Schools that own our modular robot kit want a module that drives: a small robot that pupils program and build onto.
It sells singly and in class sets, from the first school term.

1. Volume 6,000 a year. Works cost no more than €60, without packaging.
2. It takes programs from a computer through the kit's 2.4 GHz dongle. A programmed metre ends within 20 mm.
3. It carries a 250 g phone in a holder on top, the weight acting 50 mm above the kit face, at 0.45 m/s or more. Starting, stopping or reversing under program must not tip it.
4. Kit modules fit on top and behind. The wheels come off by hand, and any kit module can be turned in their place.
5. The kit face is fixed: 65 mm round, the same on every module, with four places at 90 degrees. At each, a prong 6.4 mm wide and 9 mm high lies on one side of the centre line and its notch on the other. Eight 8 x 2 mm magnets sit at radius 24. Two faces hold with about 27 N and peel at about 0.8 N m.
6. A child leans straight down with 100 N on the top or rear. Nothing breaks; parting at a kit joint is allowed.
7. It fits a tray space 220 long, 160 wide and 130 mm high, and weighs 800 g at most.
8. Only rolling parts come within 4 mm of the floor.
9. It senses obstacles, brightness and colour at three points across its front, lights its way, exchanges infrared signals with other robots (38 kHz) and shows its radio channel's colour.
10. Two hours' use per charge, from the schools' 5 V micro-USB chargers. It is charged and switched off standing on its wheels.
11. Indoor use. EN 71-1: no magnet or small part may come loose.

We assemble in house and buy from the usual trade: printing, sheet metal, machining, casting, moulding in plastic and rubber, circuit boards and catalogue parts.

---

**Standing up on two wheels**

Two driven wheels steer by speed difference, so two motors are enough. Four driven wheels would double the dearest bought part and scrub in every turn. The third support trails behind. A swivelling wheel has to swing round at each reversal and pushes the robot off its line, which hurts the programmed metre, so I use a free ball.

The phone sets the tipping case. Its weight acts 50 mm above the top face, about 157 mm above the floor. If the controller takes 0.6 s from rest to 90 rpm, the tread accelerates at 0.84 m/s². With the robot at about 0.76 kg, the tipping moment is 0.84 x (0.25 x 0.157 + 0.76 x 0.0535) = 0.07 N m. A 30 mm steel ball weighs 111 g and stands 95 mm behind the axle: 0.111 x 9.81 x 0.095 = 0.10 N m from the ball alone. An acetal ball of that size would give about 0.02 N m. With the tail's own weight that makes about 0.14 N m, twice the tipping moment, where steel gives three times. Steel it is.

Driving hard backward also lifts the tail, so the controller then limits each motor to 0.055 N m. With the tail's own weight added to the ball's, I estimate that 0.22 N m holds it down. With the phone on it then lifts at 0.22 / (0.25 x 0.157 + 0.76 x 0.0535) = 2.8 m/s², or about 0.07 N m a motor.

**A kit face that turns**

The wheels must give way to any kit module, so each output is itself a kit face. That makes four faces on the body (top, rear, left, right), one on each wheel and two on the tail. I make the face a separate ABS plate, used eight times. Moulded into the shells, the top prongs would stand across the mould's pull and need slides. One plate tool runs 48,000 shots a year, which serves the cost aim.

The wheel must not peel off under a lean. A centred lean of 100 N plus the loaded robot puts about 55 N on each wheel. If the wheel began at the joint, its 28 mm tread would centre 14 mm outside it: 55 x 0.014 = 0.77 N m, right at the peel limit, and the robot would be 164 mm wide. So the rim reaches back round the turning face. The tread's centre comes 4.5 mm outside the joint, the moment drops to 0.25 N m and the width to 145 mm. With the lean at the top face's side edge one wheel takes 83 N, which makes 0.37 N m, still under half the limit.

**Keeping that load out of the gearbox**

Each drive uses a bought 12 x 10 mm gear motor, 100:1, 90 rpm, 0.069 N m rated, with an encoder. Accelerating 1.01 kg takes 0.85 N; I allow another 0.43 N for rolling drag. That is 1.28 x 0.0535 / 2 = 0.034 N m a wheel, half the rating.

The motors lie back to back on the axle line, each 32 mm long behind its face, with the faces 33.5 mm from the middle. Side by side, at least one would lie off that line and need an extra gear pair.

A wheel straight on the 3 mm shaft would load it 25 mm from the gearbox: 55 x 25 = 1,375 N mm, or over 500 MPa in the shaft. The load needs its own bearings, but the shaft ends at 43.5 mm and the screw bosses inside the turning face begin at 46.8, which leaves too little for even one bearing. I put the bearings around the gearbox and its shaft: two thin 6704s, 20 x 27 x 4, 8.5 mm apart, on an aluminium hub shaped as a cup over the motor's nose. The tread is 18.7 mm outside the outer bearing, which carries 55 x 27.2 / 8.5 = 176 N; the inner one carries 121 N. With the lean at the side edge they carry 266 and 183 N. Each is rated at 700 N static. A wave washer preloads the pair with 20 N.

The hub takes torque through a brass dog with play in its slot, and the shaft centres the motor before its carrier is screwed tight, so hardly any side load reaches the gearbox. The dog's 0.08 mm of play over a 6 mm arm is 0.8 degrees, about 0.7 mm at the tread.

Both bearings sit in one bore in an end plate. I mould this in glass-filled PBT, which takes up little water, and bore the seat to 27.01 mm afterwards. An end plate machined from solid would waste most of its 70 mm disc at 12,000 a year. The hub is worth machining: its journals need hundredths, and it is small.

**The body**

Three bulged barrels cross at the axle's middle: one along the axle, one up, one back. Every face stands 54 mm from there, so the top face comes level with the tyres. The shells are 2 mm ABS, split on the upright plane through the axle, so both pull straight. Printing suits the first samples, but at 6,000 a year moulds pay. Ring faces that would lie along the pull become cones of 3 degrees.

Two runners under the body reach 50 mm ahead of the axle and 50 mm behind it, 5 mm above the floor and 5.5 at their toes. Without them a lean on the front edge of the top face tips the robot on its nose, and one on the rear edge tips the body back once the tail has parted. With them the body tips 7 degrees. The lean then acts 39 mm from the axle and the toes stand at 44, so it goes no further. The two toes share 100 x 39 / 44 = 89 N, which bends each where it leaves the skin with 44 x 17 / 320 mm³ = 2.3 MPa. The runners start at the seam, so both shells still pull straight.

The end plates drop into grooves in the shells. Four 2.9 x 32 screws from behind clamp rear shell, chassis and front shell together. The chassis carries the main board, with the controller and its 2.4 GHz radio, in front and an 1,800 mAh lithium cell behind.

**Seeing and being seen**

Three combined sensors stand 24.5 mm apart behind open holes in a tinted polycarbonate window, with two headlights between them. Light would leak sideways from lamp to sensor, so a black baffle puts a tube round each sensor. The 38 kHz receiver gets its own infrared-passing pane. A light guide above the window shows the channel's colour.

**Charging on its wheels**

Socket, switch and pairing button sit in a pod between the top and rear necks, facing back. The tail's crown stands 37.3 mm above the axle, as high as the socket's centre, so a plug in the middle would hit it. The socket goes 24.5 mm to one side, where the tail has curved away.

**The tail**

The tail ends in a kit face of its own. With a plain end, a module would fit behind only in the tail's place and would have to hold the robot up. The ball stands midway, 41 mm from either face. The robot's 0.76 kg acts about 65 mm ahead of the ball: 0.76 x 9.81 x 0.065 = 0.48 N m. A 300 g module whose weight acts 40 mm behind the face takes away 0.3 x 9.81 x 0.081 = 0.24 N m, half the load on the wheels. I set that as the limit.

The ball runs in an acetal cup. A strut on the cup meets a round post under the tail's roof, so a lean above the ball goes straight down. The post's ring is 13.5 mm in mean diameter and 1.1 thick: 100 / 47 mm² = 2.1 MPa. The foot round the ball ends 5.5 mm above the floor.

**Leads, assembly, service**

No lead crosses a turning joint. Each motor has six wires; the cell has three, the port board four and the sensor board eleven, all on plugs. The sensor lead is 116 mm long and folds into the top neck, so the open halves can lie side by side while it is plugged in. Two fingers on each motor carrier keep slack leads off the encoder's disc.

The rear shell lies on its back and takes, in order, the rear face, the caps, the port board with its lead, the chassis, both drives and the top face. Then the other leads go in, the cell's last, and the front closes. Four screws open it again. The cell is held by foam tape.

**Check against the brief**

1. Cost: not costed, nor is what the eighth face adds. The shared face plate, catalogue motors and moulded structure serve it. Before release parts, moulds and assembly must be priced against the €60, and the moulds' lead times set against the first school term.
2. Radio link and a metre within 20 mm: to be tested. One millimetre of error in the 108 mm tyre is already 9 mm in a metre, so each robot is calibrated.
3. Speed: met, 0.50 m/s at 90 rpm. Tipping: holds by calculation on the ramp; to be tested with a phone. Ahead of the axle only the runners' toes support the robot, so hitting a step at speed can still pitch it forward onto them, or over them. Whether it goes over at 0.50 m/s with the phone on has to be worked out, as that decides how far the front toes must reach.
4. Modules on top and in the wheels' place: met. The wheels pull off by hand at the kit joint, against about 27 N; to be tested. Behind: met on the tail's own face, up to 300 g with the weight 40 mm behind it; the wheels' grip with that load is to be tested.
5. Kit face: met on all eight plates; the 27 N and the peel are to be tested.
6. A 100 N lean: missed on the tail and on the body's rear neck. Bearings, runners and tail post hold by calculation; everything else in the load path is to be tested. A lean at the edge of the top face tips the body 7 degrees, onto its runners. One on the tail more than about 14 mm ahead of the ball loads the kit joint with 100 x 14 / 95 x 54 = 800 N mm and parts it, as does one on the top face more than about 19 mm behind the axle. The brief allows that. It doesn't allow for the tipping of the tail, in which a child can fall with the robot: once parted it tips forward on its ball, a lean behind the ball tips it back and one beside the ball tips it sideways. Before release the tail needs fixed feet ahead of the ball, behind it and on both sides, over 4 mm off the floor, which the model doesn't have. To catch a lean at the tail's rear edge the rear ones must stand about 50 mm behind the ball. That is 9 mm past the kit face, where a module sits, so their shape and the room that the kit's modules leave there have to be worked out. Those ahead of the ball must reach as far, 9 mm under the body, and clear the runners' toes there. How far out the side feet must stand is still to be worked out. A lean on the rear neck, from about 40 mm behind the axle to its face at 54, parts the tail and then tips the body back over its toes, which meet the floor at 44. So the rear runners must reach further back, clear of the tail's feet.
7. Size: met, 198.5 x 145 x 116.5 mm over wheels, tail and prongs. Mass: estimated at 760 g from the parts' volumes, without the leads and the boards' small parts, for which 40 g are left. To be weighed. The tail's feet and the longer rear runners will add mass and may add length, so both must be checked again against 220 mm and 800 g.
8. Floor clearance: met, 5 mm under the runners, 5.5 at the tail's foot and about 14 under the rest of the body.
9. Sensing and lights: provided for, with the three sensors, two headlights, status light, 38 kHz receiver and two infrared diodes on the sensor board; ranges to be tested.
10. Two hours: to be tested. The cell's 6.7 Wh allows 3.3 W on average. Charging and switching off on its wheels: met.
11. EN 71-1: to be tested. Each magnet sits behind a 1 mm skin with a staked retainer at its back.

I accept three more weaknesses. There is no slip clutch, so forcing a held wheel can damage its gears. There is no brake beyond gear friction and the position loop. The turning faces run in open gaps 0.9 mm wide, without seals, which suits a classroom but not sand.

design.py (build123d, millimetres) builds the pieces and their assembly, and ends with product, the parts list, where each made piece names the folder of its shop programs. Its other words: bodies: what moves as one, the first standing still; joins: how the copies of a body hold; joints: a tree, each at 0 in the pose drawn; holds_by: the pair that keeps a setting, or hand, or load; stops: copies that meet at the end of a range; followers: pushed along until they touch; rolls: how it runs on the floor; cables: drawn only; order: each copy with the way it comes from, and how far; show: about six seconds of the product at work; along: threaded on before the wire is fixed; carries: the load of its use; yearly: how many are made in a year; spec: the ratings, loads, sizes and flows of such a product; drives: what moves each axis; tools: tool points with their payload. Part 1 of 2:

FILE: design.py
"""Spin: the two-wheeled drive module of a classroom kit, with both wheels and the castor clicked on."""

import math
from functools import cache

from build123d import *


# Body: three bulged barrels that cross at the middle of the axle
WHEEL_R = 53.5
FACE = 54  # from the middle to each of the four connector faces
WAIST_R = 39.5
NECK_WAIST_R = 39.35
MOUTH_R = 34.8  # at a connector face
NECK_FROM = 2.5
BARREL_END = 42.5
WALL = 2
EDGE, CREASE = 0.9, 3
SCOOP_R, SCOOP_DEPTH = 100, 0.7
DRAFT = 1
PLAY = 0.1  # a side, where two mouldings meet
DISH = 3  # ring faces that lie along a shell's pull are shallow cones
SHELL_SCREWS = [(x, z) for x in (-31, 31) for z in (-28, 28)]
SHELL_BOSS_D, SHELL_TUBE_D, SHELL_SEAT_Y, SHELL_JOINT, SHELL_PILOT_L = 6, 8.8, 16.2, 7, 15.3
LIP_H, LIP_INSET, LIP_FROM, LIP_TO = 1.5, 1.05, 23, 35  # tongue along the lower seam
GUARD_R = 33.8  # the shell's end laps the turning connector, 0.9 clear of it
RUNNER_X, RUNNER_W, RUNNER_L, RUNNER_H, RUNNER_CLEAR = 20, 3.2, 50, 31, 5  # feet under the body catch a lean at the top face's edge
ARROW_X, ARROW_DEPTH, DROP_R, DROP_TIP = 37.2, 0.3, 3, 4.5  # sunk arrows beside the window show how each drive turns
CHEVRON = [(3.1, 2.4), (0, 3.9), (0, 5.3), (3, 3.7)]  # one half, (across, along)
ARROWHEAD = [(2.8, 5), (0, 6.6), (0, 10), (1.9, 7.8)]

# Kit connector: each prong lies to one side of a centre line and its notch to the other
PLATE_R, PLATE_DEPTH, PLATE_DRAFT = 32.5, 12, 2
PLATE_FACE, PLATE_WALL = 1.8, 1.7
KEY_W, KEY_PLAY, KEY_DRAFT = 6.6, 0.2, 2.5
PRONG_FROM, PRONG_H, PRONG_TIP_R = 20.3, 9, 31
RIB_FROM, RIB_H = 8.5, 4
GROOVE_DEPTH = RIB_H + 0.3
NOTCH_DEPTH = PLATE_DEPTH - PLATE_WALL
LAND_W, REBATE_R, REBATE_DEPTH = 21, 30.6, 1.8
LIP_T = REBATE_DEPTH - PLAY
LEDGE_R, LEDGE_T = 30.5, 1.5
SCREW_R = 17  # four bosses between the prongs
BOSS_D = 4.8
MAGNET_D, MAGNET_T, MAGNET_R, MAGNET_SPREAD, MAGNET_SKIN = 8, 2, 24, 11.5, 1  # N42
MAGNET_ANGLES = [45 + 90 * k + side * MAGNET_SPREAD for k in range(4) for side in (-1, 1)]  # north and south in turn
POCKET_D, POCKET_END, COLLAR_T, CRUSH, CRUSH_RIB_D = 8.3, 3.4, 1, 0.1, 1.2  # three ribs grip each magnet
STAKE_R, STAKE_D, STAKE_SEAT_D, STAKE_HEAD_D, STAKE_HEAD_H = 26.8, 2, 3.2, 3.5, 1
RETAINER_R, RETAINER_BORE, RETAINER_T = 30, 22.4, 1.2
RETAINER_AT = GROOVE_DEPTH + PLATE_WALL
BOSS_END = RETAINER_AT + RETAINER_T

# ISO 7049 tapping screws, ST2.2 and ST2.9: pilot, clearance and counterbore
ST22_D, ST22_PILOT, ST22_CLEAR, ST22_BORE = 2.2, 1.7, 2.4, 4.6
ST29_PILOT, ST29_CLEAR, ST29_BORE = 2.3, 3.2, 6

# Wheel: heights are counted outward from its connector's face
WHEEL_W, WHEEL_MID = 28, 4.5
RIM_R, CHANNEL_R, FLANGE_T = 48.5, 47, 1.4
RIM_LIP_R, RIM_BORE_R, RIM_BACK_R = 45.8, 44.3, 45.1  # the bore steps out behind the spokes
DISC_R, DISC_T = 30.5, 2.8
DISC_WALL = 1.8  # cored from behind
CAP_R, CAP_H = 11, 0.4
SPOKE_W, SPOKE_CREST_W, SPOKE_FOOT = 3.8, 0.8, 4
SPOKE_SPREAD, SPOKE_TURN_R = 22.5, 14  # each pair of spokes is one V
SPOKE_HIGH, SPOKE_LOW = 18.2, 16.8
WHEEL_SEAT = 11.8
SHOULDER_R = 51.6
TYRE_STRETCH, TYRE_KEY_W = 0.5, 4  # the tyre is moulded under its rim's size, and two keys in the channel drive it
TREAD_T, TYRE_GROOVES = 2.2, [(-10.4, -4.8), (-3.2, 3.2), (4.8, 10.4)]  # the tread stands on four ribs
SEAM_W, SEAM_H = 0.8, 0.2  # the mould's line round the crown
TREADS, TREAD_START, POCKET_W, POCKET_FROM, POCKET_DEPTH = 24, 8.75, 5, 5, 1
SIPE_W, SIPE_FROM, SIPE_TO, SIPE_DEPTH = 0.8, 2.3, 11.7, 0.45
TURN_A, TURN_B = 15, 37

# Sensor window and status light; heights are counted from the axle
WINDOW_W, WINDOW_H, WINDOW_Z = 66, 16.5, -3
TONGUE_ROOT_W, TONGUE_TIP_W, TONGUE_Z, TONGUE_BLEND = 18.6, 11.6, -27, 6
WINDOW_FLANGE, WINDOW_BACK = 1.3, 3.2
EYE_PITCH, EYE_D, EYE_BACK_D = 24.5, 8.4, 7.2
EYES = [(k * EYE_PITCH, 0) for k in (-1, 0, 1)]
HEADLIGHTS, HEADLIGHT_D = [(k * EYE_PITCH / 2, 0) for k in (-1, 1)], 7
INFRAREDS, INFRARED_D = [(-6.2, -6.5), (6.2, -6.5)], 5.5
PANE_TOP_W, PANE_TIP_W, PANE_TOP_Z, PANE_TIP_Z, PANE_SINK = 14, 9.4, -14.2, -25.9, 0.6
PULSE_Z, PULSE_W, PULSE_H, PULSE_FOOT, PULSE_PEAK, STROKE = 17, 21, 16.4, 3.5, 2.5, 1.6
BAFFLE_T, BAFFLE_TUBE_D, BAFFLE_GAP = 1.4, 9.2, 0.1  # tubes and feet stop short of the board, so its screws don't bend it
BAFFLE_PINS, BAFFLE_PIN_D = [(-20, -8), (20, -8)], 2
PANE_FOOT_X, PANE_FOOT_W, PANE_FOOT_L, GUIDE_FOOT_X, GUIDE_FOOT_D = 6.2, 1.2, 5, 7.5, 2
RECEIVER_Z = -17.3  # the 38 kHz receiver looks through the dark pane
EYE_CHIP, HEADLIGHT_CHIP, STATUS_CHIP, RECEIVER_CHIP = (3.94, 2.36, 1.35), (3.5, 2.8, 1.9), (5, 5, 1.6), (3.95, 3.95, 0.8)

# Boards
BOARD_T, BOARD_HOLE, BOARD_CORNER = 1.6, 2.4, 3
SENSOR_Y, SENSOR_W, SENSOR_LOW, SENSOR_HIGH = -28, 60, -20.5, 21  # SENSOR_Y: the side with the parts
SENSOR_SCREWS = [(x, z) for x in (-19, 19) for z in (-16.5, 12.5)]
MAIN_Y, MAIN_W, MAIN_LOW, MAIN_HIGH = 6.5, 47, -31, 37.5
MAIN_SCREWS = [(x, z) for x in (-19.5, 19.5) for z in (-22.5, 28)]
MOTOR_SOCKETS, MOTOR_SOCKET_TURNS = [(-20, 15), (20, 15)], (270, 90)  # turned as the motors are, so both leads run pin to pin
CELL_SOCKET, SUPPLY_SOCKET, LINK_X = (-19.5, -13), (-13.5, 24), -0.75
LINK_SOCKET, SENSOR_SOCKET = (LINK_X, 11), (LINK_X, 12)
ZH_PITCH, ZH_H, PH_PITCH, PH_H, PLUG_OUT, PLUG_GRIP = 1.5, 4.5, 2, 6, 1.8, 0.04  # JST ZH and PH headers
MOTOR_WAYS, LINK_WAYS, CELL_WAYS, PORT_WAYS = 6, 11, 3, 4

# Controls, on a pod between the top and the rear neck; places are seen from behind
POD_FROM, POD_TO, POD_LOW, POD_HIGH, POD_CORNER, POD_WALL = -15, 32, 31.3, 43.3, 4, 1.7
PANEL_Y, PANEL_T = 39, 1.5
PANEL_BACK = PANEL_Y - PANEL_T
PORT_Y, PORT_INSET, PORT_CORNER, PORT_TAB_W, PORT_LOW = 32, 2.2, 2, 14, 27.5  # PORT_Y: the side with the parts
PORT_SCREWS, PORT_SOCKET = [(-0.3, 38.3), (17.3, 38.3)], (0, 30)
USB_AT, SWITCH_AT, BUTTON_AT = (24.5, 37.3), (8.5, 39.2), (-7, 39.2)
USB_L, USB_W, USB_H, USB_PLAY = 8, 3, 5.9, 0.3  # upright micro-USB B socket; its plug's 10.6 x 8.5 overmould stays outside the panel
SWITCH_L, SWITCH_W, SWITCH_H, LEVER_L, LEVER_W, LEVER_H, SWITCH_TRAVEL, SWITCH_PITCH = 8.5, 3.7, 3.5, 2, 1.5, 2, 2, 2.5
BUTTON_L, BUTTON_W, BUTTON_H, STEM_L, STEM_W, STEM_H, BUTTON_TRAVEL, BUTTON_PITCH = 6, 3.5, 3.5, 3, 1.4, 0.8, 0.25, 6.5
CAP_L, CAP_W, CAP_FLANGE_W, CAP_PLAY = 4.6, 3.4, 4.4, 0.2
SWITCH_PROUD, BUTTON_PROUD, GRIP_H, GRIP_PITCH = 2.5, 2, 0.5, 1.5
SWITCH_SPARE, BUTTON_GAP = 0.4, 0.2  # the slot outruns the switch, and the cap rests clear of the button

# Chassis and cell
CHASSIS_Y, CHASSIS_T, CHASSIS_W, CHASSIS_H, EAR_D = 11.7, 1.8, 62, 63, 7
CHASSIS_BACK = CHASSIS_Y + CHASSIS_T
SPIGOT_D, SPIGOT_H = 5.2, 1
CELL_L, CELL_W, CELL_T, CELL_END = 51.5, 34, 10, 4.5
CRADLE_L, CRADLE_W, CRADLE_WALL, CRADLE_H, CRADLE_GAP = 53, 35.2, 1.6, 11, 24
CELL_PAD_L, CELL_PAD_W, CELL_PAD_CORNER, PAD_T = 40, 26, 3, 1
CELL_LEAD_X, CELL_SLIT_W, CHASSIS_WINDOW_L, CHASSIS_WINDOW_W, CHASSIS_WINDOW_Z = -24.9, 2.6, 28, 7, 24.5

# Drive, counted outward from the middle of the axle
MOTOR_AT = 33.5
MOTOR_W, MOTOR_H, GEARBOX_L, CAN_L, MOTOR_L, MOTOR_THREAD_L = 12, 10, 9, 15, 32, 1.6
SHAFT_D, SHAFT_FLAT, SHAFT_L, MOTOR_BOSS_D, MOTOR_BOSS_H, MOTOR_SCREWS = 3, 2.5, 10, 4, 0.8, 9  # N20 gearbox face, two M1.6
ENCODER_AT, ENCODER_SOCKET, ENCODER_PLUG_AT = 26, 10.5, 28.75
GEARBOX_CORNER = 0.8
SPEED, RAMP = 540, 0.6  # degrees a second, and seconds from rest to that speed or back: 0.84 m/s2; with the phone on, the tail lifts at 2.8
BEARING_BORE, BEARING_D, BEARING_W, BEARING_SPLIT, BEARING_BALL = 20, 27, 4, 22.6, 1.6  # two 6704 deep-groove ball bearings a drive
INNER_BEARING, OUTER_BEARING = 29.3, 37.8
BEARING_END = OUTER_BEARING + BEARING_W
WASHER_OD, WASHER_ID, WASHER_T, WASHER_HIGH, WASHER_FREE = 26.6, 23.4, 0.3, 1, 1.9  # the wave washer preloads both with 20 N
SEAT_AT, SEAT_PLAY, SEAT_LEAD, SEAT_WALL, SEAT_LIP = INNER_BEARING - WASHER_HIGH, 0.01, 0.4, 2, 1.1
HUB_AT, HUB_END, HUB_PRESS, HUB_COLLAR_D, HUB_CHAMFER = 28.8, 42.8, 0.01, 21.6, 0.3
HUB_CUP_D, HUB_FLOOR, HUB_PILOT_D, HUB_PILOT_LEAD_D, HUB_SCREW_R, HUB_SEAT = 18, 37, 3.1, 4, 6.2, 40.6
DOG_AT, DOG_L, DOG_W, DOG_T, DOG_BORE, SET_SCREW_D, SET_SCREW_L = 36.7, 12, 5, 4.4, 3.02, 2.5, 4  # ISO 4026 M2.5
SLOT_L, SLOT_W, SLOT_CORNER, SLOT_END, SLOT_LEAD = 15.8, DOG_W + 0.08, 1.7, 41.8, 0.4  # 0.8 degrees of backlash
END_PLATE_AT, END_PLATE_T, END_PLATE_R, END_KEY_W, END_KEY_R = 37.8, 1.8, 35, 3, 32
CARRIER_SCREW_R, CARRIER_ANGLES, CARRIER_T, CARRIER_FLOOR, CARRIER_NOSE_D = 19.5, (90, 195, 345), 2, 1.4, 17.2
CARRIER_FLOAT = 0.25  # the motor's shaft centres the carrier before its screws are tightened
CARRIER_FLAT = CHASSIS_BACK  # the flange ends short of the cell, wherever that lies in its cradle
FINGER_FROM, FINGER_T, FINGER_W, FINGER_AHEAD, FINGER_END = 6.3, 1.6, 10, 1, 0.5  # two fingers keep the leads off the encoder's disc
DISC_FLANGE_T, DISC_FLOOR, DISC_PILOT_H, DISC_BORE = 2, 1.8, 0.8, 5

# Castor: a tail on the rear connector, with a foot for the ball
TAIL_R, TAIL_L = 37.3, 82  # a barrel between two connectors, with the ball midway
FOOT_AT, FOOT_R, FOOT_LOW_R, FOOT_ROUND, FOOT_CLEAR = 41, 24, 22, 10, 5.5
BADGE_AT, BADGE_D, BADGE_DEPTH = 25.5, 24, 0.3  # a sunk field on the crown
BALL_D, BALL_PLAY, BALL_MOUTH_PLAY = 30, 0.1, 0.2  # the ball's weight keeps the tail down
SOCKET_T, SOCKET_SKIRT, SOCKET_RIB_T, SOCKET_RIB_H = 1.6, 2.4, 1.2, 8
STRUT_D, STRUT_T, POST_T = 13.5, 1.5, 1.1  # the socket's strut meets a post of the upper half at the seam
CASTOR_WALL, CASTOR_JOINT, CASTOR_SEAT, CASTOR_LEDGE_T = 1.8, 8, 5, 2.6
CASTOR_SCREWS, CASTOR_PILOT = [(x, y) for x in (-26, 26) for y in (21, 61)], 22
BALL_Z = BALL_D / 2 - WHEEL_R

LOW = (Align.CENTER, Align.CENTER, Align.MIN)
HIGH = (Align.CENTER, Align.CENTER, Align.MAX)
FRONT = Plane.XZ  # looks to -y
BACK = Plane(origin=(0, 0, 0), x_dir=(-1, 0, 0), z_dir=(0, 1, 0))
TOP_FACE = Pos(0, 0, FACE)
REAR_FACE = Location(BACK.offset(FACE))
TAIL_FACE = Location(FRONT)
TAIL_END = Location(BACK.offset(TAIL_L))
FLIP = Rot(180, 0, 0)


def slope(degrees):
    return math.tan(math.radians(degrees))


def turned(points):
    """A body of revolution about z, from its (radius, height) corners."""
    with BuildPart() as body:
        with BuildSketch(Plane.XZ):
            Polygon(*points, align=None)
        revolve(axis=Axis.Z)
    return body.part


def post(d, start, end, draft=DRAFT):
    """A round boss along z, d across at its start and widening toward its end."""
    return turned([(0, start), (d / 2, start), (d / 2 + abs(end - start) * slope(draft), end), (0, end)])


def deep_pilot(mouth, floor):
    """A drafted pilot hole for a 2.9 screw."""
    return post(ST29_PILOT + 0.05, mouth, floor, -0.6)


def dished(radius, height, way):
    """The corner, 5 further in, of a ring face that leans by DISH."""
    return radius - 5, height + way * 5 * slope(DISH)


# ---------------------------------------------------------------- kit connector


def key_block(start, length, width, centre, base, height, round_end=False):
    """A drafted prong, rib or notch along +x."""
    with BuildPart() as block:
        with BuildSketch(Plane.XY.offset(base)):
            with Locations((start + length / 2, centre)):
                SlotOverall(length, width) if round_end else Rectangle(length, width)
        extrude(amount=height, taper=KEY_DRAFT)
    return block.part


def notch(grow=0, base=0):
    """The stepped notch that takes a prong and its rib, or with grow the wall round it."""
    width = KEY_W + KEY_PLAY + 2 * grow
    with BuildPart() as step:
        add(key_block(PRONG_FROM - 0.4 - grow, 16, width, KEY_W / 2, base, -NOTCH_DEPTH - grow - base))
        add(key_block(RIB_FROM - 0.3 - grow, 22, width, KEY_W / 2, base, -GROOVE_DEPTH - grow - base, True))
    return step.part


@cache
def prong():
    with BuildPart() as rib:
        add(key_block(RIB_FROM, 20, KEY_W - KEY_PLAY, -KEY_W / 2, 0, RIB_H, True))
        fillet(rib.edges().group_by(Axis.Z)[-1], 0.5)
    with BuildPart() as key:
        add(key_block(PRONG_FROM, 16, KEY_W - KEY_PLAY, -KEY_W / 2, 0, PRONG_H))
        with Locations(Rot(0, 0, 180)):
            Cone(PLATE_R, PRONG_TIP_R, PRONG_H, align=LOW, mode=Mode.INTERSECT)
        fillet(key.edges().group_by(Axis.Z)[-1], 0.5)
        add(rib.part)
    return key.part


def arcs(inner, outer, land, base, height):
    """The four arcs of a ring that lie between the lands at the prongs."""
    with BuildPart() as ring:
        with BuildSketch(Plane.XY.offset(base)):
            Circle(outer)
            Circle(inner, mode=Mode.SUBTRACT)
            Rectangle(land, 3 * outer, mode=Mode.SUBTRACT)
            Rectangle(3 * outer, land, mode=Mode.SUBTRACT)
        extrude(amount=height)
    return ring.part


@cache
def plate_room():
    """The hollow behind a connector's face, up into its prongs and ribs."""
    step, back_r = REBATE_DEPTH + PLATE_WALL, PLATE_R + PLATE_DEPTH * slope(PLATE_DRAFT) - PLATE_WALL
    core_w, core_y = KEY_W - 2 * PLATE_WALL - 0.3, -KEY_W / 2 - 0.15
    with BuildPart() as room:
        add(turned([(0, -PLATE_FACE), (REBATE_R - PLATE_WALL, -PLATE_FACE), (REBATE_R - PLATE_WALL + 0.1, -step),
                    (PLATE_R - PLATE_WALL, -step), (back_r, -PLATE_DEPTH), (0, -PLATE_DEPTH)]))
        with PolarLocations(0, 4):
            add(notch(PLATE_WALL), mode=Mode.SUBTRACT)
            add(key_block(PRONG_FROM + PLATE_WALL, 6.4, core_w, core_y, -PLATE_FACE, PLATE_FACE + PRONG_H - PLATE_WALL))
            add(key_block(RIB_FROM + PLATE_WALL, 16, core_w, core_y, -PLATE_FACE, PLATE_FACE + RIB_H - PLATE_WALL, True))
    return room.part


@cache
def magnet_pocket():
    """Deeper than its magnet, with three crush ribs that end in a lead-in"""
    rib, back = CRUSH_RIB_D / 2, -MAGNET_SKIN - MAGNET_T
    with BuildPart() as pocket:
        add(post(POCKET_D, -MAGNET_SKIN, -POCKET_END, 0))
        with PolarLocations(MAGNET_D / 2 - CRUSH + rib, 3):
            add(turned([(0, 0), (rib, 0), (rib, back), (rib - 0.3, -POCKET_END), (0, -POCKET_END)]), mode=Mode.SUBTRACT)
    return pocket.part


def at_magnets(height=0):
    return Locations(*[Rot(0, 0, a) * Pos(MAGNET_R, 0, height) for a in MAGNET_ANGLES])


@cache
def make_connector_plate():
    with BuildPart() as plate:
        Cone(PLATE_R + PLATE_DEPTH * slope(PLATE_DRAFT), PLATE_R, PLATE_DEPTH, align=HIGH, rotation=(0, 0, 45))
        add(arcs(REBATE_R, PLATE_R + 2, LAND_W, 0, -REBATE_DEPTH), mode=Mode.SUBTRACT)  # a shell's lip lies in these
        with PolarLocations(0, 4):
            add(notch(), mode=Mode.SUBTRACT)
            add(prong())
        add(plate_room(), mode=Mode.SUBTRACT)
        with PolarLocations(SCREW_R, 4, 45):
            add(post(BOSS_D, -BOSS_END, -PLATE_FACE))
            add(post(ST22_PILOT + 0.05, -BOSS_END, -1.4, -0.6), mode=Mode.SUBTRACT)
        with at_magnets(-PLATE_FACE):
            Cylinder(POCKET_D / 2 + COLLAR_T, POCKET_END - PLATE_FACE, align=HIGH)
        with PolarLocations(STAKE_R, 4, 45):  # heat stakes, as set
            add(post(STAKE_SEAT_D, -RETAINER_AT, -PLATE_FACE))
            add(post(STAKE_D, -BOSS_END, -RETAINER_AT, 0))
            add(post(STAKE_HEAD_D, -BOSS_END - STAKE_HEAD_H, -BOSS_END, 0))
        with at_magnets():
            add(magnet_pocket(), mode=Mode.SUBTRACT)
        with Locations(*[Rot(0, 0, a + 3) * Pos(MAGNET_R - POCKET_D / 2 - 2.2, 0, -PLATE_FACE) for a in MAGNET_ANGLES[1::2]]):
            Cylinder(0.6, 0.3, align=HIGH)  # a pip marks each pocket that takes a north pole
    return plate.part


@cache
def make_magnet_retainer():
    """Lies on the backs of the grooves under four heat stakes, and backs each magnet with a hollow stud"""
    stud = RETAINER_AT - MAGNET_SKIN - MAGNET_T - PLAY
    with BuildPart() as retainer:
        with BuildSketch(Plane.XY.offset(-RETAINER_AT)):
            Circle(RETAINER_R)
            Circle(RETAINER_BORE / 2, mode=Mode.SUBTRACT)
            with PolarLocations(0, 4):
                with Locations((PRONG_FROM - PLATE_WALL - 0.5, KEY_W / 2)):
                    Rectangle(16, KEY_W + 2 * PLATE_WALL + 0.3, align=(Align.MIN, Align.CENTER), mode=Mode.SUBTRACT)
            with PolarLocations(SCREW_R, 4, 45):
                Circle(BOSS_D / 2 + 0.15, mode=Mode.SUBTRACT)
            with PolarLocations(STAKE_R, 4, 45):
                Circle(STAKE_D / 2 + PLAY, mode=Mode.SUBTRACT)
        extrude(amount=-RETAINER_T)
        with BuildSketch(Plane.XY.offset(-RETAINER_AT)):
            with at_magnets():
                Circle(2.4)
                Circle(1.3, mode=Mode.SUBTRACT)
        extrude(amount=stud)
    return retainer.part


def mouth_opening():
    """The opening for a connector plate in a shell; the lip that is left lies in the plate's rebates."""
    with BuildPart() as opening:
        with Locations((0, 0, 0.5)):
            Cylinder(PLATE_R + 0.25, 3, align=HIGH, rotation=(0, 0, 45))
        add(arcs(REBATE_R + 0.3, MOUTH_R, LAND_W + 0.4, 1, -4), mode=Mode.SUBTRACT)
    return opening.part


def mouth_ledge(thickness=LEDGE_T):
    """The ledge under a connector plate's back"""
    level = lambda r: (r - PLATE_R - 0.5) * slope(DISH) - PLATE_DEPTH - PLAY
    inner, outer = level(LEDGE_R), level(MOUTH_R + 0.7)
    return turned([(LEDGE_R, inner), (MOUTH_R + 0.7, outer), (MOUTH_R + 0.7, inner - thickness - 0.4), (LEDGE_R, inner - thickness)])


def mouth_notches(count=4):
    """The connector's notches run on through the shell's wall."""
    with BuildPart() as cuts:
        with BuildSketch(Plane.XY):
            with PolarLocations(0, count):
                with Locations((MOUTH_R, KEY_W / 2 - 0.1)):
                    Rectangle(6, KEY_W + 0.9)
        extrude(amount=-NOTCH_DEPTH - 0.1, taper=2)
    return cuts.part


# ---------------------------------------------------------------- body


def bulge(at, waist, inset=0):
    return waist - (waist - MOUTH_R) * (at / FACE) ** 2 - inset


def barrel_solid(start, end, waist, inset, edge=0, steps=()):
    """A bulged barrel about z. steps: further (radius, height) corners past its end, and past its start if it is symmetric."""
    arc = [(bulge(s, waist, inset), s) for s in (start, (start + end) / 2, end)]
    above, below = [arc[2], *steps], [arc[0], *[(r, -s) for r, s in steps if start == -end]]
    with BuildPart() as barrel:
        with BuildSketch(Plane.XZ) as outline:
            with BuildLine():
                ThreePointArc(*arc)
                Polyline(*above, (0, above[-1][1]), (0, below[-1][1]), *below[::-1])
            make_face()
            if edge:
                fillet([v for v in outline.vertices() if abs(v.X - arc[2][0]) < 0.001], edge)
        revolve(axis=Axis.Z)
    return barrel.part


@cache
def barrel(inset=0):
    """The barrel on the axle, or a layer that lies inset below its skin."""
    end = BARREL_END - inset
    with BuildPart() as body:
        add(barrel_solid(-end, end, WAIST_R, inset, 0 if inset else 0.5, [dished(bulge(end, WAIST_R, inset), end, -1)]), rotation=(0, 90, 0))
    return body.part


@cache
def neck(inset=0, past=0):
    return barrel_solid(NECK_FROM, FACE + past, NECK_WAIST_R, inset, 0 if inset else EDGE, [dished(MOUTH_R - inset, FACE + past, -1)])


@cache
def body_solid(inset=0, rear=False):
    """The skin of the barrel and its necks; the rear half has two necks."""
    with BuildPart() as body:
        add(barrel(inset))
        add(neck(inset))
        if rear:
            add(neck(inset), rotation=(-90, 0, 0))
        if not inset:
            fillet(body.edges().filter_by(GeomType.BSPLINE), CREASE)
    return body.part


@cache
def body_room(rear=False):
    """The room inside, with a groove for each drive's end plate"""
    a, b, under = END_PLATE_AT - PLAY, END_PLATE_AT + END_PLATE_T + PLAY, FACE - LIP_T
    steps = [(33, a - 1.6), (33, a - 0.1), (END_PLATE_R + PLAY, a), (END_PLATE_R + PLAY, b), (GUARD_R, b + 0.1), (GUARD_R, BARREL_END + 1)]
    neck_room = barrel_solid(NECK_FROM, under, NECK_WAIST_R, WALL, steps=[dished(MOUTH_R - WALL, under, 1)])
    with BuildPart() as room:
        add(barrel_solid(1.8 - a, a - 1.8, WAIST_R, WALL, steps=steps), rotation=(0, 90, 0))
        add(neck_room)
        if rear:
            add(neck_room, rotation=(-90, 0, 0))
    return room.part


def pod_outline(inset=0):
    with BuildSketch() as outline:
        with Locations(((POD_FROM + POD_TO) / 2, (POD_LOW + POD_HIGH) / 2)):
            RectangleRounded(POD_TO - POD_FROM - 2 * inset, POD_HIGH - POD_LOW - 2 * inset, POD_CORNER - inset)
    return outline.sketch


def pod(inset, face, length):
    """The controls' pod or its room, drawn from its face toward the seam"""
    with BuildPart() as body:
        extrude(BACK.offset(face) * pod_outline(inset), amount=-length, taper=-0.6)
    return body.part


def half_shell(side):
    """The wall on one side of the seam, with the top mouth, the keys for the end plates and the scoop underneath."""
    with BuildPart() as ledge:
        with Locations(TOP_FACE):
            add(mouth_ledge())
        if side > 0:  # the port board comes in under the top connector
            with BuildSketch(Plane.XY.offset(POD_LOW)):
                with Locations((-(POD_FROM + POD_TO) / 2, 0)):
                    Trapezoid(POD_TO - POD_FROM - 1, PANEL_Y, 90 - DRAFT, align=(Align.CENTER, Align.MIN))
            extrude(amount=FACE, mode=Mode.SUBTRACT)
    with BuildPart() as shell:
        add(body_solid(0, side > 0))
        if side > 0:
            add(pod(0, PANEL_Y, PANEL_Y - CHASSIS_BACK))
        add(body_room(side > 0), mode=Mode.SUBTRACT)
        with Locations(TOP_FACE):
            add(mouth_opening(), mode=Mode.SUBTRACT)
        add(ledge.part)
        with Locations(TOP_FACE):
            add(mouth_notches(), mode=Mode.SUBTRACT)
        split(bisect_by=Plane.XZ, keep=Keep.TOP if side < 0 else Keep.BOTTOM)
        with Locations(*[(end * (END_PLATE_AT + END_PLATE_T / 2), side * (END_KEY_R + 2), 0) for end in (-1, 1)]):
            Box(END_PLATE_T + 1, 3.6, END_KEY_W - 0.2)
        with Locations(Location((0, 0, SCOOP_DEPTH - WAIST_R - SCOOP_R), (-90 * side, 0, 0))):
            add(post(2 * SCOOP_R, 0, 30, 0.6), mode=Mode.SUBTRACT)
        add(runners(side))
    return shell.part


def runners(side):
    """Two feet under one half of the body. They start at the seam, so the shell still pulls straight."""
    low = RUNNER_CLEAR - WHEEL_R
    top = low + RUNNER_H + 0.5
    with BuildPart() as feet:
        with BuildSketch(BACK if side > 0 else FRONT):
            with Locations((-RUNNER_X, low), (RUNNER_X, low)):
                Rectangle(RUNNER_W, RUNNER_H, align=(Align.CENTER, Align.MIN))
        extrude(amount=RUNNER_L, taper=0.6)
        with BuildSketch(Plane.YZ):  # each toe slopes up to the skin
            Polygon((side * 32.5, top), (side * (RUNNER_L + 1), top), (side * (RUNNER_L + 1), -45), align=None)
        extrude(amount=WAIST_R, both=True, mode=Mode.SUBTRACT)
        add(body_solid(WALL / 2, side > 0), mode=Mode.SUBTRACT)
    return feet.part


def seam_lip(inset, height):
    """Two strips of the wall's inner half along the lower seam."""
    arc = lambda depth: [(x, -bulge(x, WAIST_R, depth)) for x in (LIP_FROM + inset - 1, LIP_TO - inset + 1)]
    with BuildPart() as lip:
        with BuildSketch(BACK):
            Polygon(*arc(inset), *arc(WALL + 1.35 - inset)[::-1], align=None)
            mirror(about=Plane.YZ)
        extrude(amount=height, dir=(0, 1, 0))
    return lip.part


def window_outline(grow=0):
    root = WINDOW_Z - WINDOW_H / 2
    with BuildSketch(FRONT) as outline:
        with Locations((0, WINDOW_Z)):
            SlotOverall(WINDOW_W, WINDOW_H)
        Polygon((-TONGUE_ROOT_W / 2, root), (-TONGUE_TIP_W / 2, TONGUE_Z), (TONGUE_TIP_W / 2, TONGUE_Z), (TONGUE_ROOT_W / 2, root), align=None)
        fillet([v for v in outline.vertices() if abs(abs(v.X) - TONGUE_ROOT_W / 2) < 0.01], TONGUE_BLEND)
        fillet(outline.vertices().group_by(Axis.Y)[0], 1.5)
        if grow:
            offset(amount=grow)
    return outline.sketch


def pane_outline(grow=0):
    with BuildSketch(FRONT) as outline:
        Polygon((-PANE_TOP_W / 2, PANE_TOP_Z), (-PANE_TIP_W / 2, PANE_TIP_Z), (PANE_TIP_W / 2, PANE_TIP_Z), (PANE_TOP_W / 2, PANE_TOP_Z), align=None)
        if grow:
            offset(amount=grow, kind=Kind.INTERSECTION)
        fillet(outline.vertices(), 0.8)
    return outline.sketch


def pulse_outline(grow=0):
    reach, rise = (PULSE_W - STROKE) / 2, (PULSE_H - STROKE) / 2
    half = [(-reach, 0), (-PULSE_FOOT, 0), (-PULSE_PEAK, rise), (0, rise)]
    path = [(x, PULSE_Z + z) for x, z in half + [(-x, -z) for x, z in half[::-1]]]
    with BuildSketch(FRONT) as outline:
        for a, b in zip(path, path[1:]):
            SlotCenterPoint(((a[0] + b[0]) / 2, (a[1] + b[1]) / 2), b, STROKE + 2 * grow)
    return outline.sketch


def arrows_outline():
    """On each side a drop that points to its wheel, between two chevrons and two arrowheads."""
    touch = Vector(DROP_R, 0).rotate(Axis.Z, math.degrees(math.acos(DROP_R / DROP_TIP)))
    with BuildSketch() as mark:
        Circle(DROP_R)
        Polygon((0, 0), (DROP_TIP, 0), touch, align=None)
        for half in (CHEVRON, ARROWHEAD):
            Polygon(*half[::-1], align=None)
            Polygon(*[(-x, z) for x, z in half], align=None)
        mirror(about=Plane.XZ)
    with BuildSketch(FRONT) as outline:
        with Locations((ARROW_X, WINDOW_Z)):
            add(mark.sketch)
        mirror(about=Plane.YZ)
    return outline.sketch


def forward(outline, grow=0):
    """An outline drawn out through the body's front, with draft; it has its true size at the skin."""
    back, front = WAIST_R / 2, WAIST_R + 5
    with BuildPart() as prism:
        loft([Pos(0, -y, 0) * outline(grow + (WAIST_R - 3 - y) * slope(DRAFT)) for y in (back, front)], ruled=True)
    return prism.part


def straight(sketch):
    with BuildPart() as prism:
        extrude(sketch, amount=WAIST_R + 5, dir=(0, -1, 0))
    return prism.part


def layer(prism, outer, inner, of=barrel):
    """The curved plate that a prism cuts out between two depths below the skin."""
    with BuildPart() as plate:
        add(prism)
        add(of(outer), mode=Mode.INTERSECT)
        add(of(inner), mode=Mode.SUBTRACT)
    return plate.part


def on_front(spots):
    return Locations(*[Location(FRONT) * Pos(*spot) for spot in spots])


def on_back(spots):
    return Locations(*[Location(BACK) * Pos(-x, z) for x, z in spots])


@cache
def make_front_shell():
    with BuildPart() as bosses:
        with on_front(SHELL_SCREWS):
            add(post(SHELL_BOSS_D - 0.2, SHELL_JOINT, WAIST_R, 0.7))
        with on_front(SENSOR_SCREWS):
            add(post(BOSS_D - 0.2, -SENSOR_Y, WAIST_R))
        add(body_solid(WALL / 2), mode=Mode.INTERSECT)
    with BuildPart() as shell:
        add(half_shell(-1))
        add(bosses.part)
        add(seam_lip(LIP_INSET + 0.15, LIP_H))
        with on_front(SHELL_SCREWS):
            add(deep_pilot(SHELL_JOINT, SHELL_JOINT + SHELL_PILOT_L), mode=Mode.SUBTRACT)
        with on_front(SENSOR_SCREWS):
            add(post(ST22_PILOT + 0.05, -SENSOR_Y, 5.5 - SENSOR_Y, -0.6), mode=Mode.SUBTRACT)
        add(forward(window_outline, PLAY), mode=Mode.SUBTRACT)
        add(straight(pulse_outline(PLAY / 2)), mode=Mode.SUBTRACT)
        add(straight(arrows_outline()) - barrel(ARROW_DEPTH), mode=Mode.SUBTRACT)
    return shell.part


def panel_openings():
    """For the charging plug, the switch's cap and the button's cap"""
    with BuildPart() as openings:
        with BuildSketch(BACK.offset(PANEL_BACK)):
            with Locations(USB_AT):
                RectangleRounded(USB_L + 2 * USB_PLAY, USB_W + 2 * USB_PLAY, 1)
            with Locations(SWITCH_AT):
                RectangleRounded(CAP_L + SWITCH_TRAVEL + 2 * SWITCH_SPARE, CAP_W + 2 * CAP_PLAY, 0.7)
            with Locations(BUTTON_AT):
                RectangleRounded(CAP_L + 2 * CAP_PLAY, CAP_W + 2 * CAP_PLAY, 0.7)
        extrude(amount=PANEL_T)
    return openings.part


@cache
def make_rear_shell():
    with BuildPart() as bosses:
        with on_back(SHELL_SCREWS):
            add(post(SHELL_TUBE_D, CHASSIS_BACK, WAIST_R))
        add(body_solid(WALL / 2, True), mode=Mode.INTERSECT)
    with BuildPart() as shell:
        add(half_shell(1))
        with Locations(REAR_FACE):
            add(mouth_opening(), mode=Mode.SUBTRACT)
            add(mouth_notches(), mode=Mode.SUBTRACT)
        add(bosses.part)
        add(seam_lip(LIP_INSET, LIP_H + 0.2), mode=Mode.SUBTRACT)
        with on_back(SHELL_SCREWS):
            add(post(ST29_BORE, SHELL_SEAT_Y, WAIST_R), mode=Mode.SUBTRACT)
            add(post(ST29_CLEAR, CHASSIS_BACK, SHELL_SEAT_Y, 0), mode=Mode.SUBTRACT)
            add(post(SPIGOT_D + 0.2, CHASSIS_BACK + SPIGOT_H, CHASSIS_BACK, 5), mode=Mode.SUBTRACT)
        add(pod(POD_WALL, PANEL_BACK, PANEL_BACK), mode=Mode.SUBTRACT)
        add(panel_openings(), mode=Mode.SUBTRACT)
        with Locations(*[Location(BACK) * Pos(*spot) for spot in PORT_SCREWS]):
            add(post(BOSS_D - 0.3, PORT_Y, PANEL_BACK))
            add(post(ST22_PILOT + 0.05, PORT_Y, PANEL_Y - 1.1, -0.6), mode=Mode.SUBTRACT)
    return shell.part


@cache
def make_sensor_window():
    with BuildPart() as window:
        add(layer(forward(window_outline), 0, WINDOW_BACK))
        add(layer(straight(window_outline(WINDOW_FLANGE)), WALL, WINDOW_BACK))
        with on_front(EYES):
            add(turned([(0, WAIST_R - 5), (EYE_BACK_D / 2 - 0.2, WAIST_R - 5), (EYE_D / 2 + 0.2, WAIST_R + 0.5), (0, WAIST_R + 0.5)]), mode=Mode.SUBTRACT)
        with on_front(INFRAREDS):
            add(post(INFRARED_D - 0.2, WAIST_R - 6, WAIST_R + 1, 2), mode=Mode.SUBTRACT)
        add(forward(pane_outline, PLAY), mode=Mode.SUBTRACT)
    return window.part


@cache
def make_dark_pane():
    """The 38 kHz receiver's daylight filter. Its feet stand on the sensor board, which shuts it in behind the window."""
    with BuildPart() as feet:
        with BuildSketch(FRONT.offset(BAFFLE_GAP - SENSOR_Y)):
            with Locations((-PANE_FOOT_X, RECEIVER_Z), (PANE_FOOT_X, RECEIVER_Z)):
                Rectangle(PANE_FOOT_W, PANE_FOOT_L)
        extrude(amount=6, taper=-0.6)
        add(barrel(WINDOW_BACK + 0.5), mode=Mode.INTERSECT)
    with BuildPart() as pane:
        add(layer(forward(pane_outline), PANE_SINK, WINDOW_BACK + 1.1))
        add(layer(straight(pane_outline(1.1)), WINDOW_BACK, WINDOW_BACK + 1.1))
        add(layer(forward(pane_outline, -1.4), PANE_SINK + 1.5, WINDOW_BACK + 2), mode=Mode.SUBTRACT)
        add(feet.part)
    return pane.part


@cache
def make_light_guide():
    """Carries the status LED's colour to the outside. Its feet stand on the sensor board, which shuts it in behind the shell."""
    with BuildSketch(FRONT) as flange:
        with Locations((0, PULSE_Z)):
            RectangleRounded(PULSE_W + 2, PULSE_H + 2, 5)
    with BuildPart() as feet:
        with on_front([(-GUIDE_FOOT_X, PULSE_Z), (GUIDE_FOOT_X, PULSE_Z)]):
            add(post(GUIDE_FOOT_D, BAFFLE_GAP - SENSOR_Y, WAIST_R))
        add(neck(WALL + 0.5), mode=Mode.INTERSECT)
    with BuildPart() as guide:
        add(layer(straight(pulse_outline(-PLAY / 2)), 0, WALL + 0.5, neck))
        add(layer(straight(flange.sketch), WALL, WINDOW_BACK, neck))
        add(feet.part)
    return guide.part


@cache
def make_baffle():
    """A black mask that keeps the window in the shell, with a tube round each sensor that keeps the headlights out"""
    with BuildSketch(FRONT) as mask:
        with Locations((0, WINDOW_Z)):
            SlotOverall(WINDOW_W + 1, WINDOW_H + 1)
    with BuildPart() as tubes:
        with on_front(EYES):
            add(post(BAFFLE_TUBE_D, BAFFLE_GAP - SENSOR_Y, WAIST_R))
        with on_front(BAFFLE_PINS):
            add(post(BAFFLE_PIN_D - 0.1, -SENSOR_Y - BOARD_T - 0.5, WAIST_R))
        add(barrel(WINDOW_BACK + BAFFLE_T / 2), mode=Mode.INTERSECT)
    with BuildPart() as baffle:
        add(layer(straight(mask.sketch), WINDOW_BACK, WINDOW_BACK + BAFFLE_T))
        add(tubes.part)
        with on_front(EYES):
            add(post(EYE_BACK_D - 0.6, -SENSOR_Y, WAIST_R), mode=Mode.SUBTRACT)
        with on_front(HEADLIGHTS):
            add(post(HEADLIGHT_D, -SENSOR_Y, WAIST_R), mode=Mode.SUBTRACT)
        with on_front(INFRAREDS):
            add(post(INFRARED_D - 0.2, -SENSOR_Y, WAIST_R), mode=Mode.SUBTRACT)
    return baffle.part


@cache
def make_chassis():
    """Carries the main board in front and the cell behind; its corner posts keep the rear connector in its mouth"""
    reach = FACE - PLATE_DEPTH - PLAY - CHASSIS_BACK
    with BuildPart() as chassis:
        with BuildSketch(BACK.offset(CHASSIS_Y)):
            RectangleRounded(CHASSIS_W, CHASSIS_H, 3)
            with Locations(*SHELL_SCREWS):
                Circle(EAR_D / 2)
            with Locations((-CHASSIS_W / 2, 0), (CHASSIS_W / 2, 0)):  # room for the drives
                RectangleRounded(CHASSIS_W - MAIN_W, CRADLE_GAP - 0.4, 1, mode=Mode.SUBTRACT)
            with Locations((-CELL_LEAD_X, CELL_SOCKET[1] + 1)):  # way for the cell's lead
                SlotCenterToCenter(3 * PH_PITCH + 1, CELL_SLIT_W, 90, mode=Mode.SUBTRACT)
            with Locations((0, -CHASSIS_WINDOW_Z), (0, CHASSIS_WINDOW_Z)):
                RectangleRounded(CHASSIS_WINDOW_L, CHASSIS_WINDOW_W, 2, mode=Mode.SUBTRACT)
        extrude(amount=CHASSIS_T)
        with BuildSketch(BACK.offset(CHASSIS_BACK)):
            RectangleRounded(CRADLE_L + 2 * CRADLE_WALL + 0.6, CRADLE_W + 2 * CRADLE_WALL + 0.6, 2.6)
            RectangleRounded(CRADLE_L, CRADLE_W, 0.8, mode=Mode.SUBTRACT)
        extrude(amount=reach, taper=0.6)
        with BuildSketch(Plane.YZ):
            Polygon((CHASSIS_BACK, -CRADLE_GAP / 2), (FACE, -CRADLE_GAP / 2 - 1), (FACE, CRADLE_GAP / 2 + 1), (CHASSIS_BACK, CRADLE_GAP / 2), align=None)
        extrude(amount=CHASSIS_W, both=True, mode=Mode.SUBTRACT)
        with BuildSketch(Plane.XY):
            Polygon((-12, CHASSIS_BACK + CRADLE_H), (12, CHASSIS_BACK + CRADLE_H), (26, FACE), (-26, FACE), align=None)
        extrude(amount=CHASSIS_H, both=True, mode=Mode.SUBTRACT)
        with on_back(SHELL_SCREWS):
            add(post(SHELL_BOSS_D + 0.2, -SHELL_JOINT, CHASSIS_Y, 0.7))
            add(post(SPIGOT_D - 0.1, CHASSIS_BACK + SPIGOT_H, CHASSIS_BACK, 5))
            add(post(ST29_CLEAR, CHASSIS_BACK + SPIGOT_H, -SHELL_JOINT, 0.6), mode=Mode.SUBTRACT)
        with on_back(MAIN_SCREWS):
            add(post(BOSS_D, MAIN_Y + BOARD_T, CHASSIS_Y))
            add(post(ST22_PILOT, MAIN_Y, CHASSIS_BACK, 0), mode=Mode.SUBTRACT)
    return chassis.part


@cache
def make_cell_pad():
    """Foam tape, sticky on both faces"""
    with BuildPart() as pad:
        with BuildSketch():
            RectangleRounded(CELL_PAD_L, CELL_PAD_W, CELL_PAD_CORNER)
        extrude(amount=PAD_T)
    return pad.part


def cap_body(flange, thickness, height):
    """A cap's knob along +z, on a flange of that length and thickness."""
    with BuildPart() as cap:
        with BuildSketch():
            RectangleRounded(flange, CAP_FLANGE_W, 1)
        extrude(amount=-thickness)
        with BuildSketch():
            RectangleRounded(CAP_L, CAP_W, 0.8)
        extrude(amount=height, taper=DRAFT)
        fillet(cap.edges().group_by(Axis.Z)[-1], 0.3)
    return cap.part


@cache
def make_switch_cap():
    """A ribbed slider that rests on the switch's frame and stands out through the panel"""
    thickness, height = PANEL_BACK - CAP_PLAY - PORT_Y - SWITCH_H, CAP_PLAY + PANEL_T + SWITCH_PROUD - GRIP_H
    with BuildPart() as cap:
        add(cap_body(CAP_L + 2 * (SWITCH_TRAVEL + SWITCH_SPARE) + 0.8, thickness, height))
        with BuildSketch(Plane.XY.offset(height)):
            with GridLocations(GRIP_PITCH, 0, 3, 1):
                Rectangle(0.9, CAP_W - 1)
        extrude(amount=GRIP_H, taper=10)
        with Locations((0, 0, -thickness)):
            Box(LEVER_L + 0.1, LEVER_W + 0.1, LEVER_H + PLAY, align=LOW, mode=Mode.SUBTRACT)  # takes the switch's lever
    return cap.part


@cache
def make_button_cap():
    """A finger's knob that stands out through the panel"""
    with BuildPart() as cap:
        add(cap_body(CAP_L + 2, PANEL_BACK - BUTTON_GAP - PORT_Y - BUTTON_H - STEM_H, PANEL_T + BUTTON_PROUD))
    return cap.part


# ---------------------------------------------------------------- drive, along +z from the middle of the axle


def at_carrier_screws(radius=CARRIER_SCREW_R):
    return Locations(*[Rot(0, 0, a) * Pos(radius, 0) for a in CARRIER_ANGLES])


@cache
def make_end_plate():
    """Closes the barrel's end and seats both bearings in one bore; its lip takes the pull of a wheel coming off"""
    seat, back = (BEARING_D + SEAT_PLAY) / 2, END_PLATE_AT + END_PLATE_T
    tube = seat + SEAT_WALL
    with BuildPart() as plate:
        add(turned([(seat - 1.5, BEARING_END + SEAT_LIP), (seat - 1.5, BEARING_END), (seat, BEARING_END), (seat, SEAT_AT + SEAT_LEAD),
                    (seat + SEAT_LEAD, SEAT_AT), (tube - 0.15, SEAT_AT), (tube, END_PLATE_AT), (END_PLATE_R, END_PLATE_AT),
                    (END_PLATE_R - 0.05, back - 0.3), (END_PLATE_R - 0.35, back), (tube + 0.1, back), (seat + 1, BEARING_END + SEAT_LIP)]))
        with BuildSketch(Plane.XY.offset(END_PLATE_AT)):  # a rib ties each boss to the tube
            with at_carrier_screws(tube + 0.5):
                Rectangle(3, 1.5)
        extrude(amount=SEAT_AT + 1 - END_PLATE_AT, taper=0.6)
        with at_carrier_screws():
            add(post(BOSS_D, SEAT_AT, END_PLATE_AT, 0.6))
            add(post(ST22_PILOT + 0.1, SEAT_AT, END_PLATE_AT, -0.6), mode=Mode.SUBTRACT)  # blind
        with PolarLocations(END_KEY_R + 3, 2, 90):  # the shells' keys stand in these
            with Locations((0, 0, END_PLATE_AT)):
                Box(6, END_KEY_W, END_PLATE_T, align=LOW, mode=Mode.SUBTRACT)
    return plate.part


@cache
def make_motor_carrier():
    """Holds the motor by its face inside the hub, sleeves its open gears, roofs its encoder's disc, and backs the wave washer"""
    flange, floor, back = SEAT_AT - CARRIER_T, MOTOR_AT + CARRIER_FLOOR, MOTOR_AT - GEARBOX_L
    with BuildSketch() as sleeve:
        RectangleRounded(MOTOR_W + 3.2, MOTOR_H + 3.2, 1.5)
        Circle(CARRIER_NOSE_D / 2, mode=Mode.INTERSECT)
    with BuildPart() as carrier:
        with BuildSketch(Plane.XY.offset(flange)):
            Circle(BEARING_D / 2 + SEAT_WALL - 0.2)
            with Locations((0, -CARRIER_FLAT)):
                Rectangle(BEARING_D, SEAT_WALL, align=(Align.CENTER, Align.MAX), mode=Mode.SUBTRACT)
            with at_carrier_screws(CARRIER_SCREW_R - 4):
                SlotCenterToCenter(8, 6)
            with at_carrier_screws():
                Circle(ST22_D / 2 + CARRIER_FLOAT, mode=Mode.SUBTRACT)
        extrude(amount=CARRIER_T)
        extrude(Pos(0, 0, SEAT_AT) * sleeve.sketch, amount=floor - SEAT_AT, taper=0.6)
        extrude(Pos(0, 0, flange) * sleeve.sketch, amount=back - flange)
        with BuildSketch(Plane.XY.offset(flange)):
            with Locations((0, FINGER_AHEAD)), GridLocations(2 * FINGER_FROM + FINGER_T, 0, 2, 1):
                Rectangle(FINGER_T, FINGER_W)
        extrude(amount=FINGER_END - flange, taper=0.6)
        with BuildSketch(Plane.XY.offset(MOTOR_AT)):
            RectangleRounded(MOTOR_W + 0.2, MOTOR_H + 0.2, GEARBOX_CORNER + 0.1)
        extrude(amount=-GEARBOX_L, taper=-0.6, mode=Mode.SUBTRACT)
        add(post(MOTOR_BOSS_D + 0.2, MOTOR_AT, floor, 0), mode=Mode.SUBTRACT)
        with PolarLocations(MOTOR_SCREWS / 2, 2):
            add(post(1.8, MOTOR_AT, floor, 0), mode=Mode.SUBTRACT)
    return carrier.part


@cache
def make_drive_dog():
    """Set-screwed to the flat of the motor's shaft; it slides in the hub's slot, so only torque reaches the gearbox"""
    with BuildPart() as dog:
        with BuildSketch(Plane.XY.offset(DOG_AT)):
            Rectangle(DOG_W, DOG_L)
            Circle(DOG_BORE / 2, mode=Mode.SUBTRACT)
        extrude(amount=DOG_T)
        with Locations(Location((0, 0, DOG_AT + DOG_T / 2), (-90, 0, 0))):
            Cylinder(SET_SCREW_D / 2, DOG_L, align=LOW, mode=Mode.SUBTRACT)
    return dog.part


@cache
def make_drive_hub():
    """A cup over the motor's gearbox, with a journal for a bearing on each side of its collar"""
    journal, collar, cup, c = (BEARING_BORE + HUB_PRESS) / 2, HUB_COLLAR_D / 2, HUB_CUP_D / 2, HUB_CHAMFER
    pilot, lead, inner_end = HUB_PILOT_D / 2, HUB_PILOT_LEAD_D / 2, INNER_BEARING + BEARING_W
    with BuildPart() as hub:
        add(turned([(cup, HUB_AT), (journal - c, HUB_AT), (journal, HUB_AT + c), (journal, inner_end), (collar, inner_end), (collar, OUTER_BEARING),
                    (journal, OUTER_BEARING), (journal, HUB_END - c), (journal - c, HUB_END), (pilot, HUB_END),
                    (pilot, SLOT_END + (lead - pilot) * slope(31)), (lead, SLOT_END), (lead, HUB_FLOOR), (cup, HUB_FLOOR)]))
        with BuildSketch(Plane.XY.offset(HUB_FLOOR)):
            RectangleRounded(SLOT_W, SLOT_L, SLOT_CORNER)
        extrude(amount=SLOT_END - HUB_FLOOR, mode=Mode.SUBTRACT)
        chamfer(hub.faces().filter_by(Plane.XY).filter_by_position(Axis.Z, HUB_FLOOR - 0.1, HUB_FLOOR + 0.1)[0].inner_wires()[0].edges(), SLOT_LEAD)
        with PolarLocations(HUB_SCREW_R, 2):
            add(post(ST22_CLEAR, HUB_FLOOR, HUB_END, 0), mode=Mode.SUBTRACT)
            add(post(ST22_BORE, HUB_FLOOR, HUB_SEAT, 0), mode=Mode.SUBTRACT)
    return hub.part


@cache
def make_drive_disc():
    """Joins the hub to the turning connector; its rim fits over the journal's end, and its ring stands in the magnet retainer"""
    top, bore, rim, pilot = FACE - BOSS_END, DISC_BORE / 2, BEARING_BORE / 2 + PLAY / 2, RETAINER_BORE / 2 - PLAY
    flange, floor = top - DISC_FLANGE_T, HUB_END + DISC_FLOOR
    with BuildPart() as disc:
        with BuildSketch(Plane.XY.offset(flange)):
            Circle(SCREW_R - 2)
            with PolarLocations(SCREW_R - 3, 4, 45):
                SlotCenterToCenter(6, 6.4)
            with PolarLocations(SCREW_R, 4, 45):
                Circle(ST22_CLEAR / 2, mode=Mode.SUBTRACT)
            Circle(rim, mode=Mode.SUBTRACT)
        extrude(amount=DISC_FLANGE_T)
        add(turned([(bore, HUB_END), (rim, HUB_END), (rim, BEARING_END + PLAY), (rim + 1.1, BEARING_END + PLAY), (rim + 1.2, flange), (pilot, top),
                    (pilot - 0.1, top + DISC_PILOT_H), (pilot - 1.1, top + DISC_PILOT_H), (pilot - 1.3, floor), (bore, floor)]))
        with PolarLocations(HUB_SCREW_R, 2):
            add(post(BOSS_D, top + DISC_PILOT_H, HUB_END + 1))
            add(post(ST22_PILOT, HUB_END, top + DISC_PILOT_H, 0), mode=Mode.SUBTRACT)
    return disc.part


# ---------------------------------------------------------------- wheel


def spoke_section(radius, crest):
    """A spoke's ridge, across the spoke that points along +x."""
    side = [(SPOKE_W / 2, PLATE_DEPTH), (SPOKE_W / 2 - 0.1, PLATE_DEPTH + DISC_T), (SPOKE_CREST_W / 2, crest)]
    with BuildSketch(Plane.YZ.offset(radius)) as section:
        Polygon(*side, *[(-x, z) for x, z in side[::-1]], align=None)
    return section.sketch

def spoke_pair():
    """Two radial ridges that sink toward the hub, joined by an arc that is tangent to both."""
    a = math.radians(SPOKE_SPREAD)
    centre = SPOKE_TURN_R / (1 - math.sin(a))
    low, high = spoke_section(centre * math.cos(a), SPOKE_LOW), spoke_section(CHANNEL_R - 0.8, SPOKE_HIGH)
    with BuildPart() as ridge:
        loft([low, high], ruled=True)
    with BuildPart() as pair:
        with PolarLocations(0, 2, -SPOKE_SPREAD, 2 * SPOKE_SPREAD, endpoint=True):
            add(ridge.part)
        revolve(low.rotate(Axis.Z, SPOKE_SPREAD), Axis((centre, 0, 0), (0, 0, 1)), 180 - 2 * SPOKE_SPREAD)
    return pair.part


@cache
def make_wheel():
    inner, outer, face = WHEEL_MID - WHEEL_W / 2, WHEEL_MID + WHEEL_W / 2, PLATE_DEPTH + DISC_T
    spoke_from = PLATE_R + 0.7
    with BuildPart() as wheel:
        with BuildSketch(Plane.XZ) as rim:
            Polygon((RIM_LIP_R, inner), (RIM_R, inner), (RIM_R, inner + FLANGE_T), (CHANNEL_R, inner + FLANGE_T + 0.3),
                    (CHANNEL_R, outer - FLANGE_T - 0.3), (RIM_R, outer - FLANGE_T), (RIM_R, outer), (RIM_LIP_R, outer),
                    (RIM_BORE_R + 0.1, outer - 3), (RIM_BORE_R, PLATE_DEPTH), (RIM_BACK_R, PLATE_DEPTH), (RIM_BACK_R + 0.25, inner + 2), align=None)
            fillet(rim.vertices().group_by(Axis.Y)[0] + rim.vertices().group_by(Axis.Y)[-1], 0.5)
            fillet([v for v in rim.vertices() if abs(v.Y - outer + 3) < 0.001], 5)
        revolve(axis=Axis.Z)
        with PolarLocations(CHANNEL_R - 1, 2), Locations((0, 0, WHEEL_MID)):
            Box(RIM_R - CHANNEL_R + 0.8, TYRE_KEY_W, WHEEL_W - FLANGE_T, align=(Align.MIN, Align.CENTER, Align.CENTER))
        with BuildSketch(Plane.XZ) as disc:
            Polygon((0, PLATE_DEPTH), (DISC_R + 1, PLATE_DEPTH), (DISC_R, face), (CAP_R + 0.4, face), (CAP_R, face + CAP_H), (0, face + CAP_H), align=None)
            fillet(disc.vertices().sort_by(Axis.X)[-2], 0.8)
        revolve(axis=Axis.Z)
        with PolarLocations(0, 4):
            add(spoke_pair())
        with BuildSketch(Plane.XY.offset(PLATE_DEPTH)):  # the spokes run deep between connector and rim
            with PolarLocations(spoke_from, 8, SPOKE_SPREAD):
                Rectangle(CHANNEL_R - 0.9 - spoke_from, SPOKE_W, align=(Align.MIN, Align.CENTER))
        extrude(amount=SPOKE_FOOT - PLATE_DEPTH, taper=3)
        add(post(2 * (DISC_R - DISC_WALL), face - DISC_WALL, PLATE_DEPTH, 5), mode=Mode.SUBTRACT)
        with PolarLocations(SCREW_R, 4, 45):
            add(post(6.4, BOSS_END, face - DISC_WALL, 5))
            add(post(ST22_BORE, WHEEL_SEAT, face, 2), mode=Mode.SUBTRACT)
            add(post(ST22_CLEAR, WHEEL_SEAT, BOSS_END), mode=Mode.SUBTRACT)
    return wheel.part


def crown(z, depth=0):
    top = WHEEL_R - SEAM_H
    return top - (top - SHOULDER_R) * (2 * z / WHEEL_W) ** 2 - depth


def tread_cut(start, end, depth, width):
    """A pocket or sipe on each side of the crown."""
    with BuildPart() as cut:
        with BuildSketch(Plane.XZ):
            with BuildLine():
                ThreePointArc(*[(crown(z, depth), z) for z in (start, (start + end) / 2, end)])
                Polyline((crown(end, depth), end), (WHEEL_R + 1, end + 0.4), (WHEEL_R + 1, start - 0.4), (crown(start, depth), start))
            make_face()
        extrude(amount=width / 2, both=True)
        mirror(about=Plane.XY)
    return cut.part
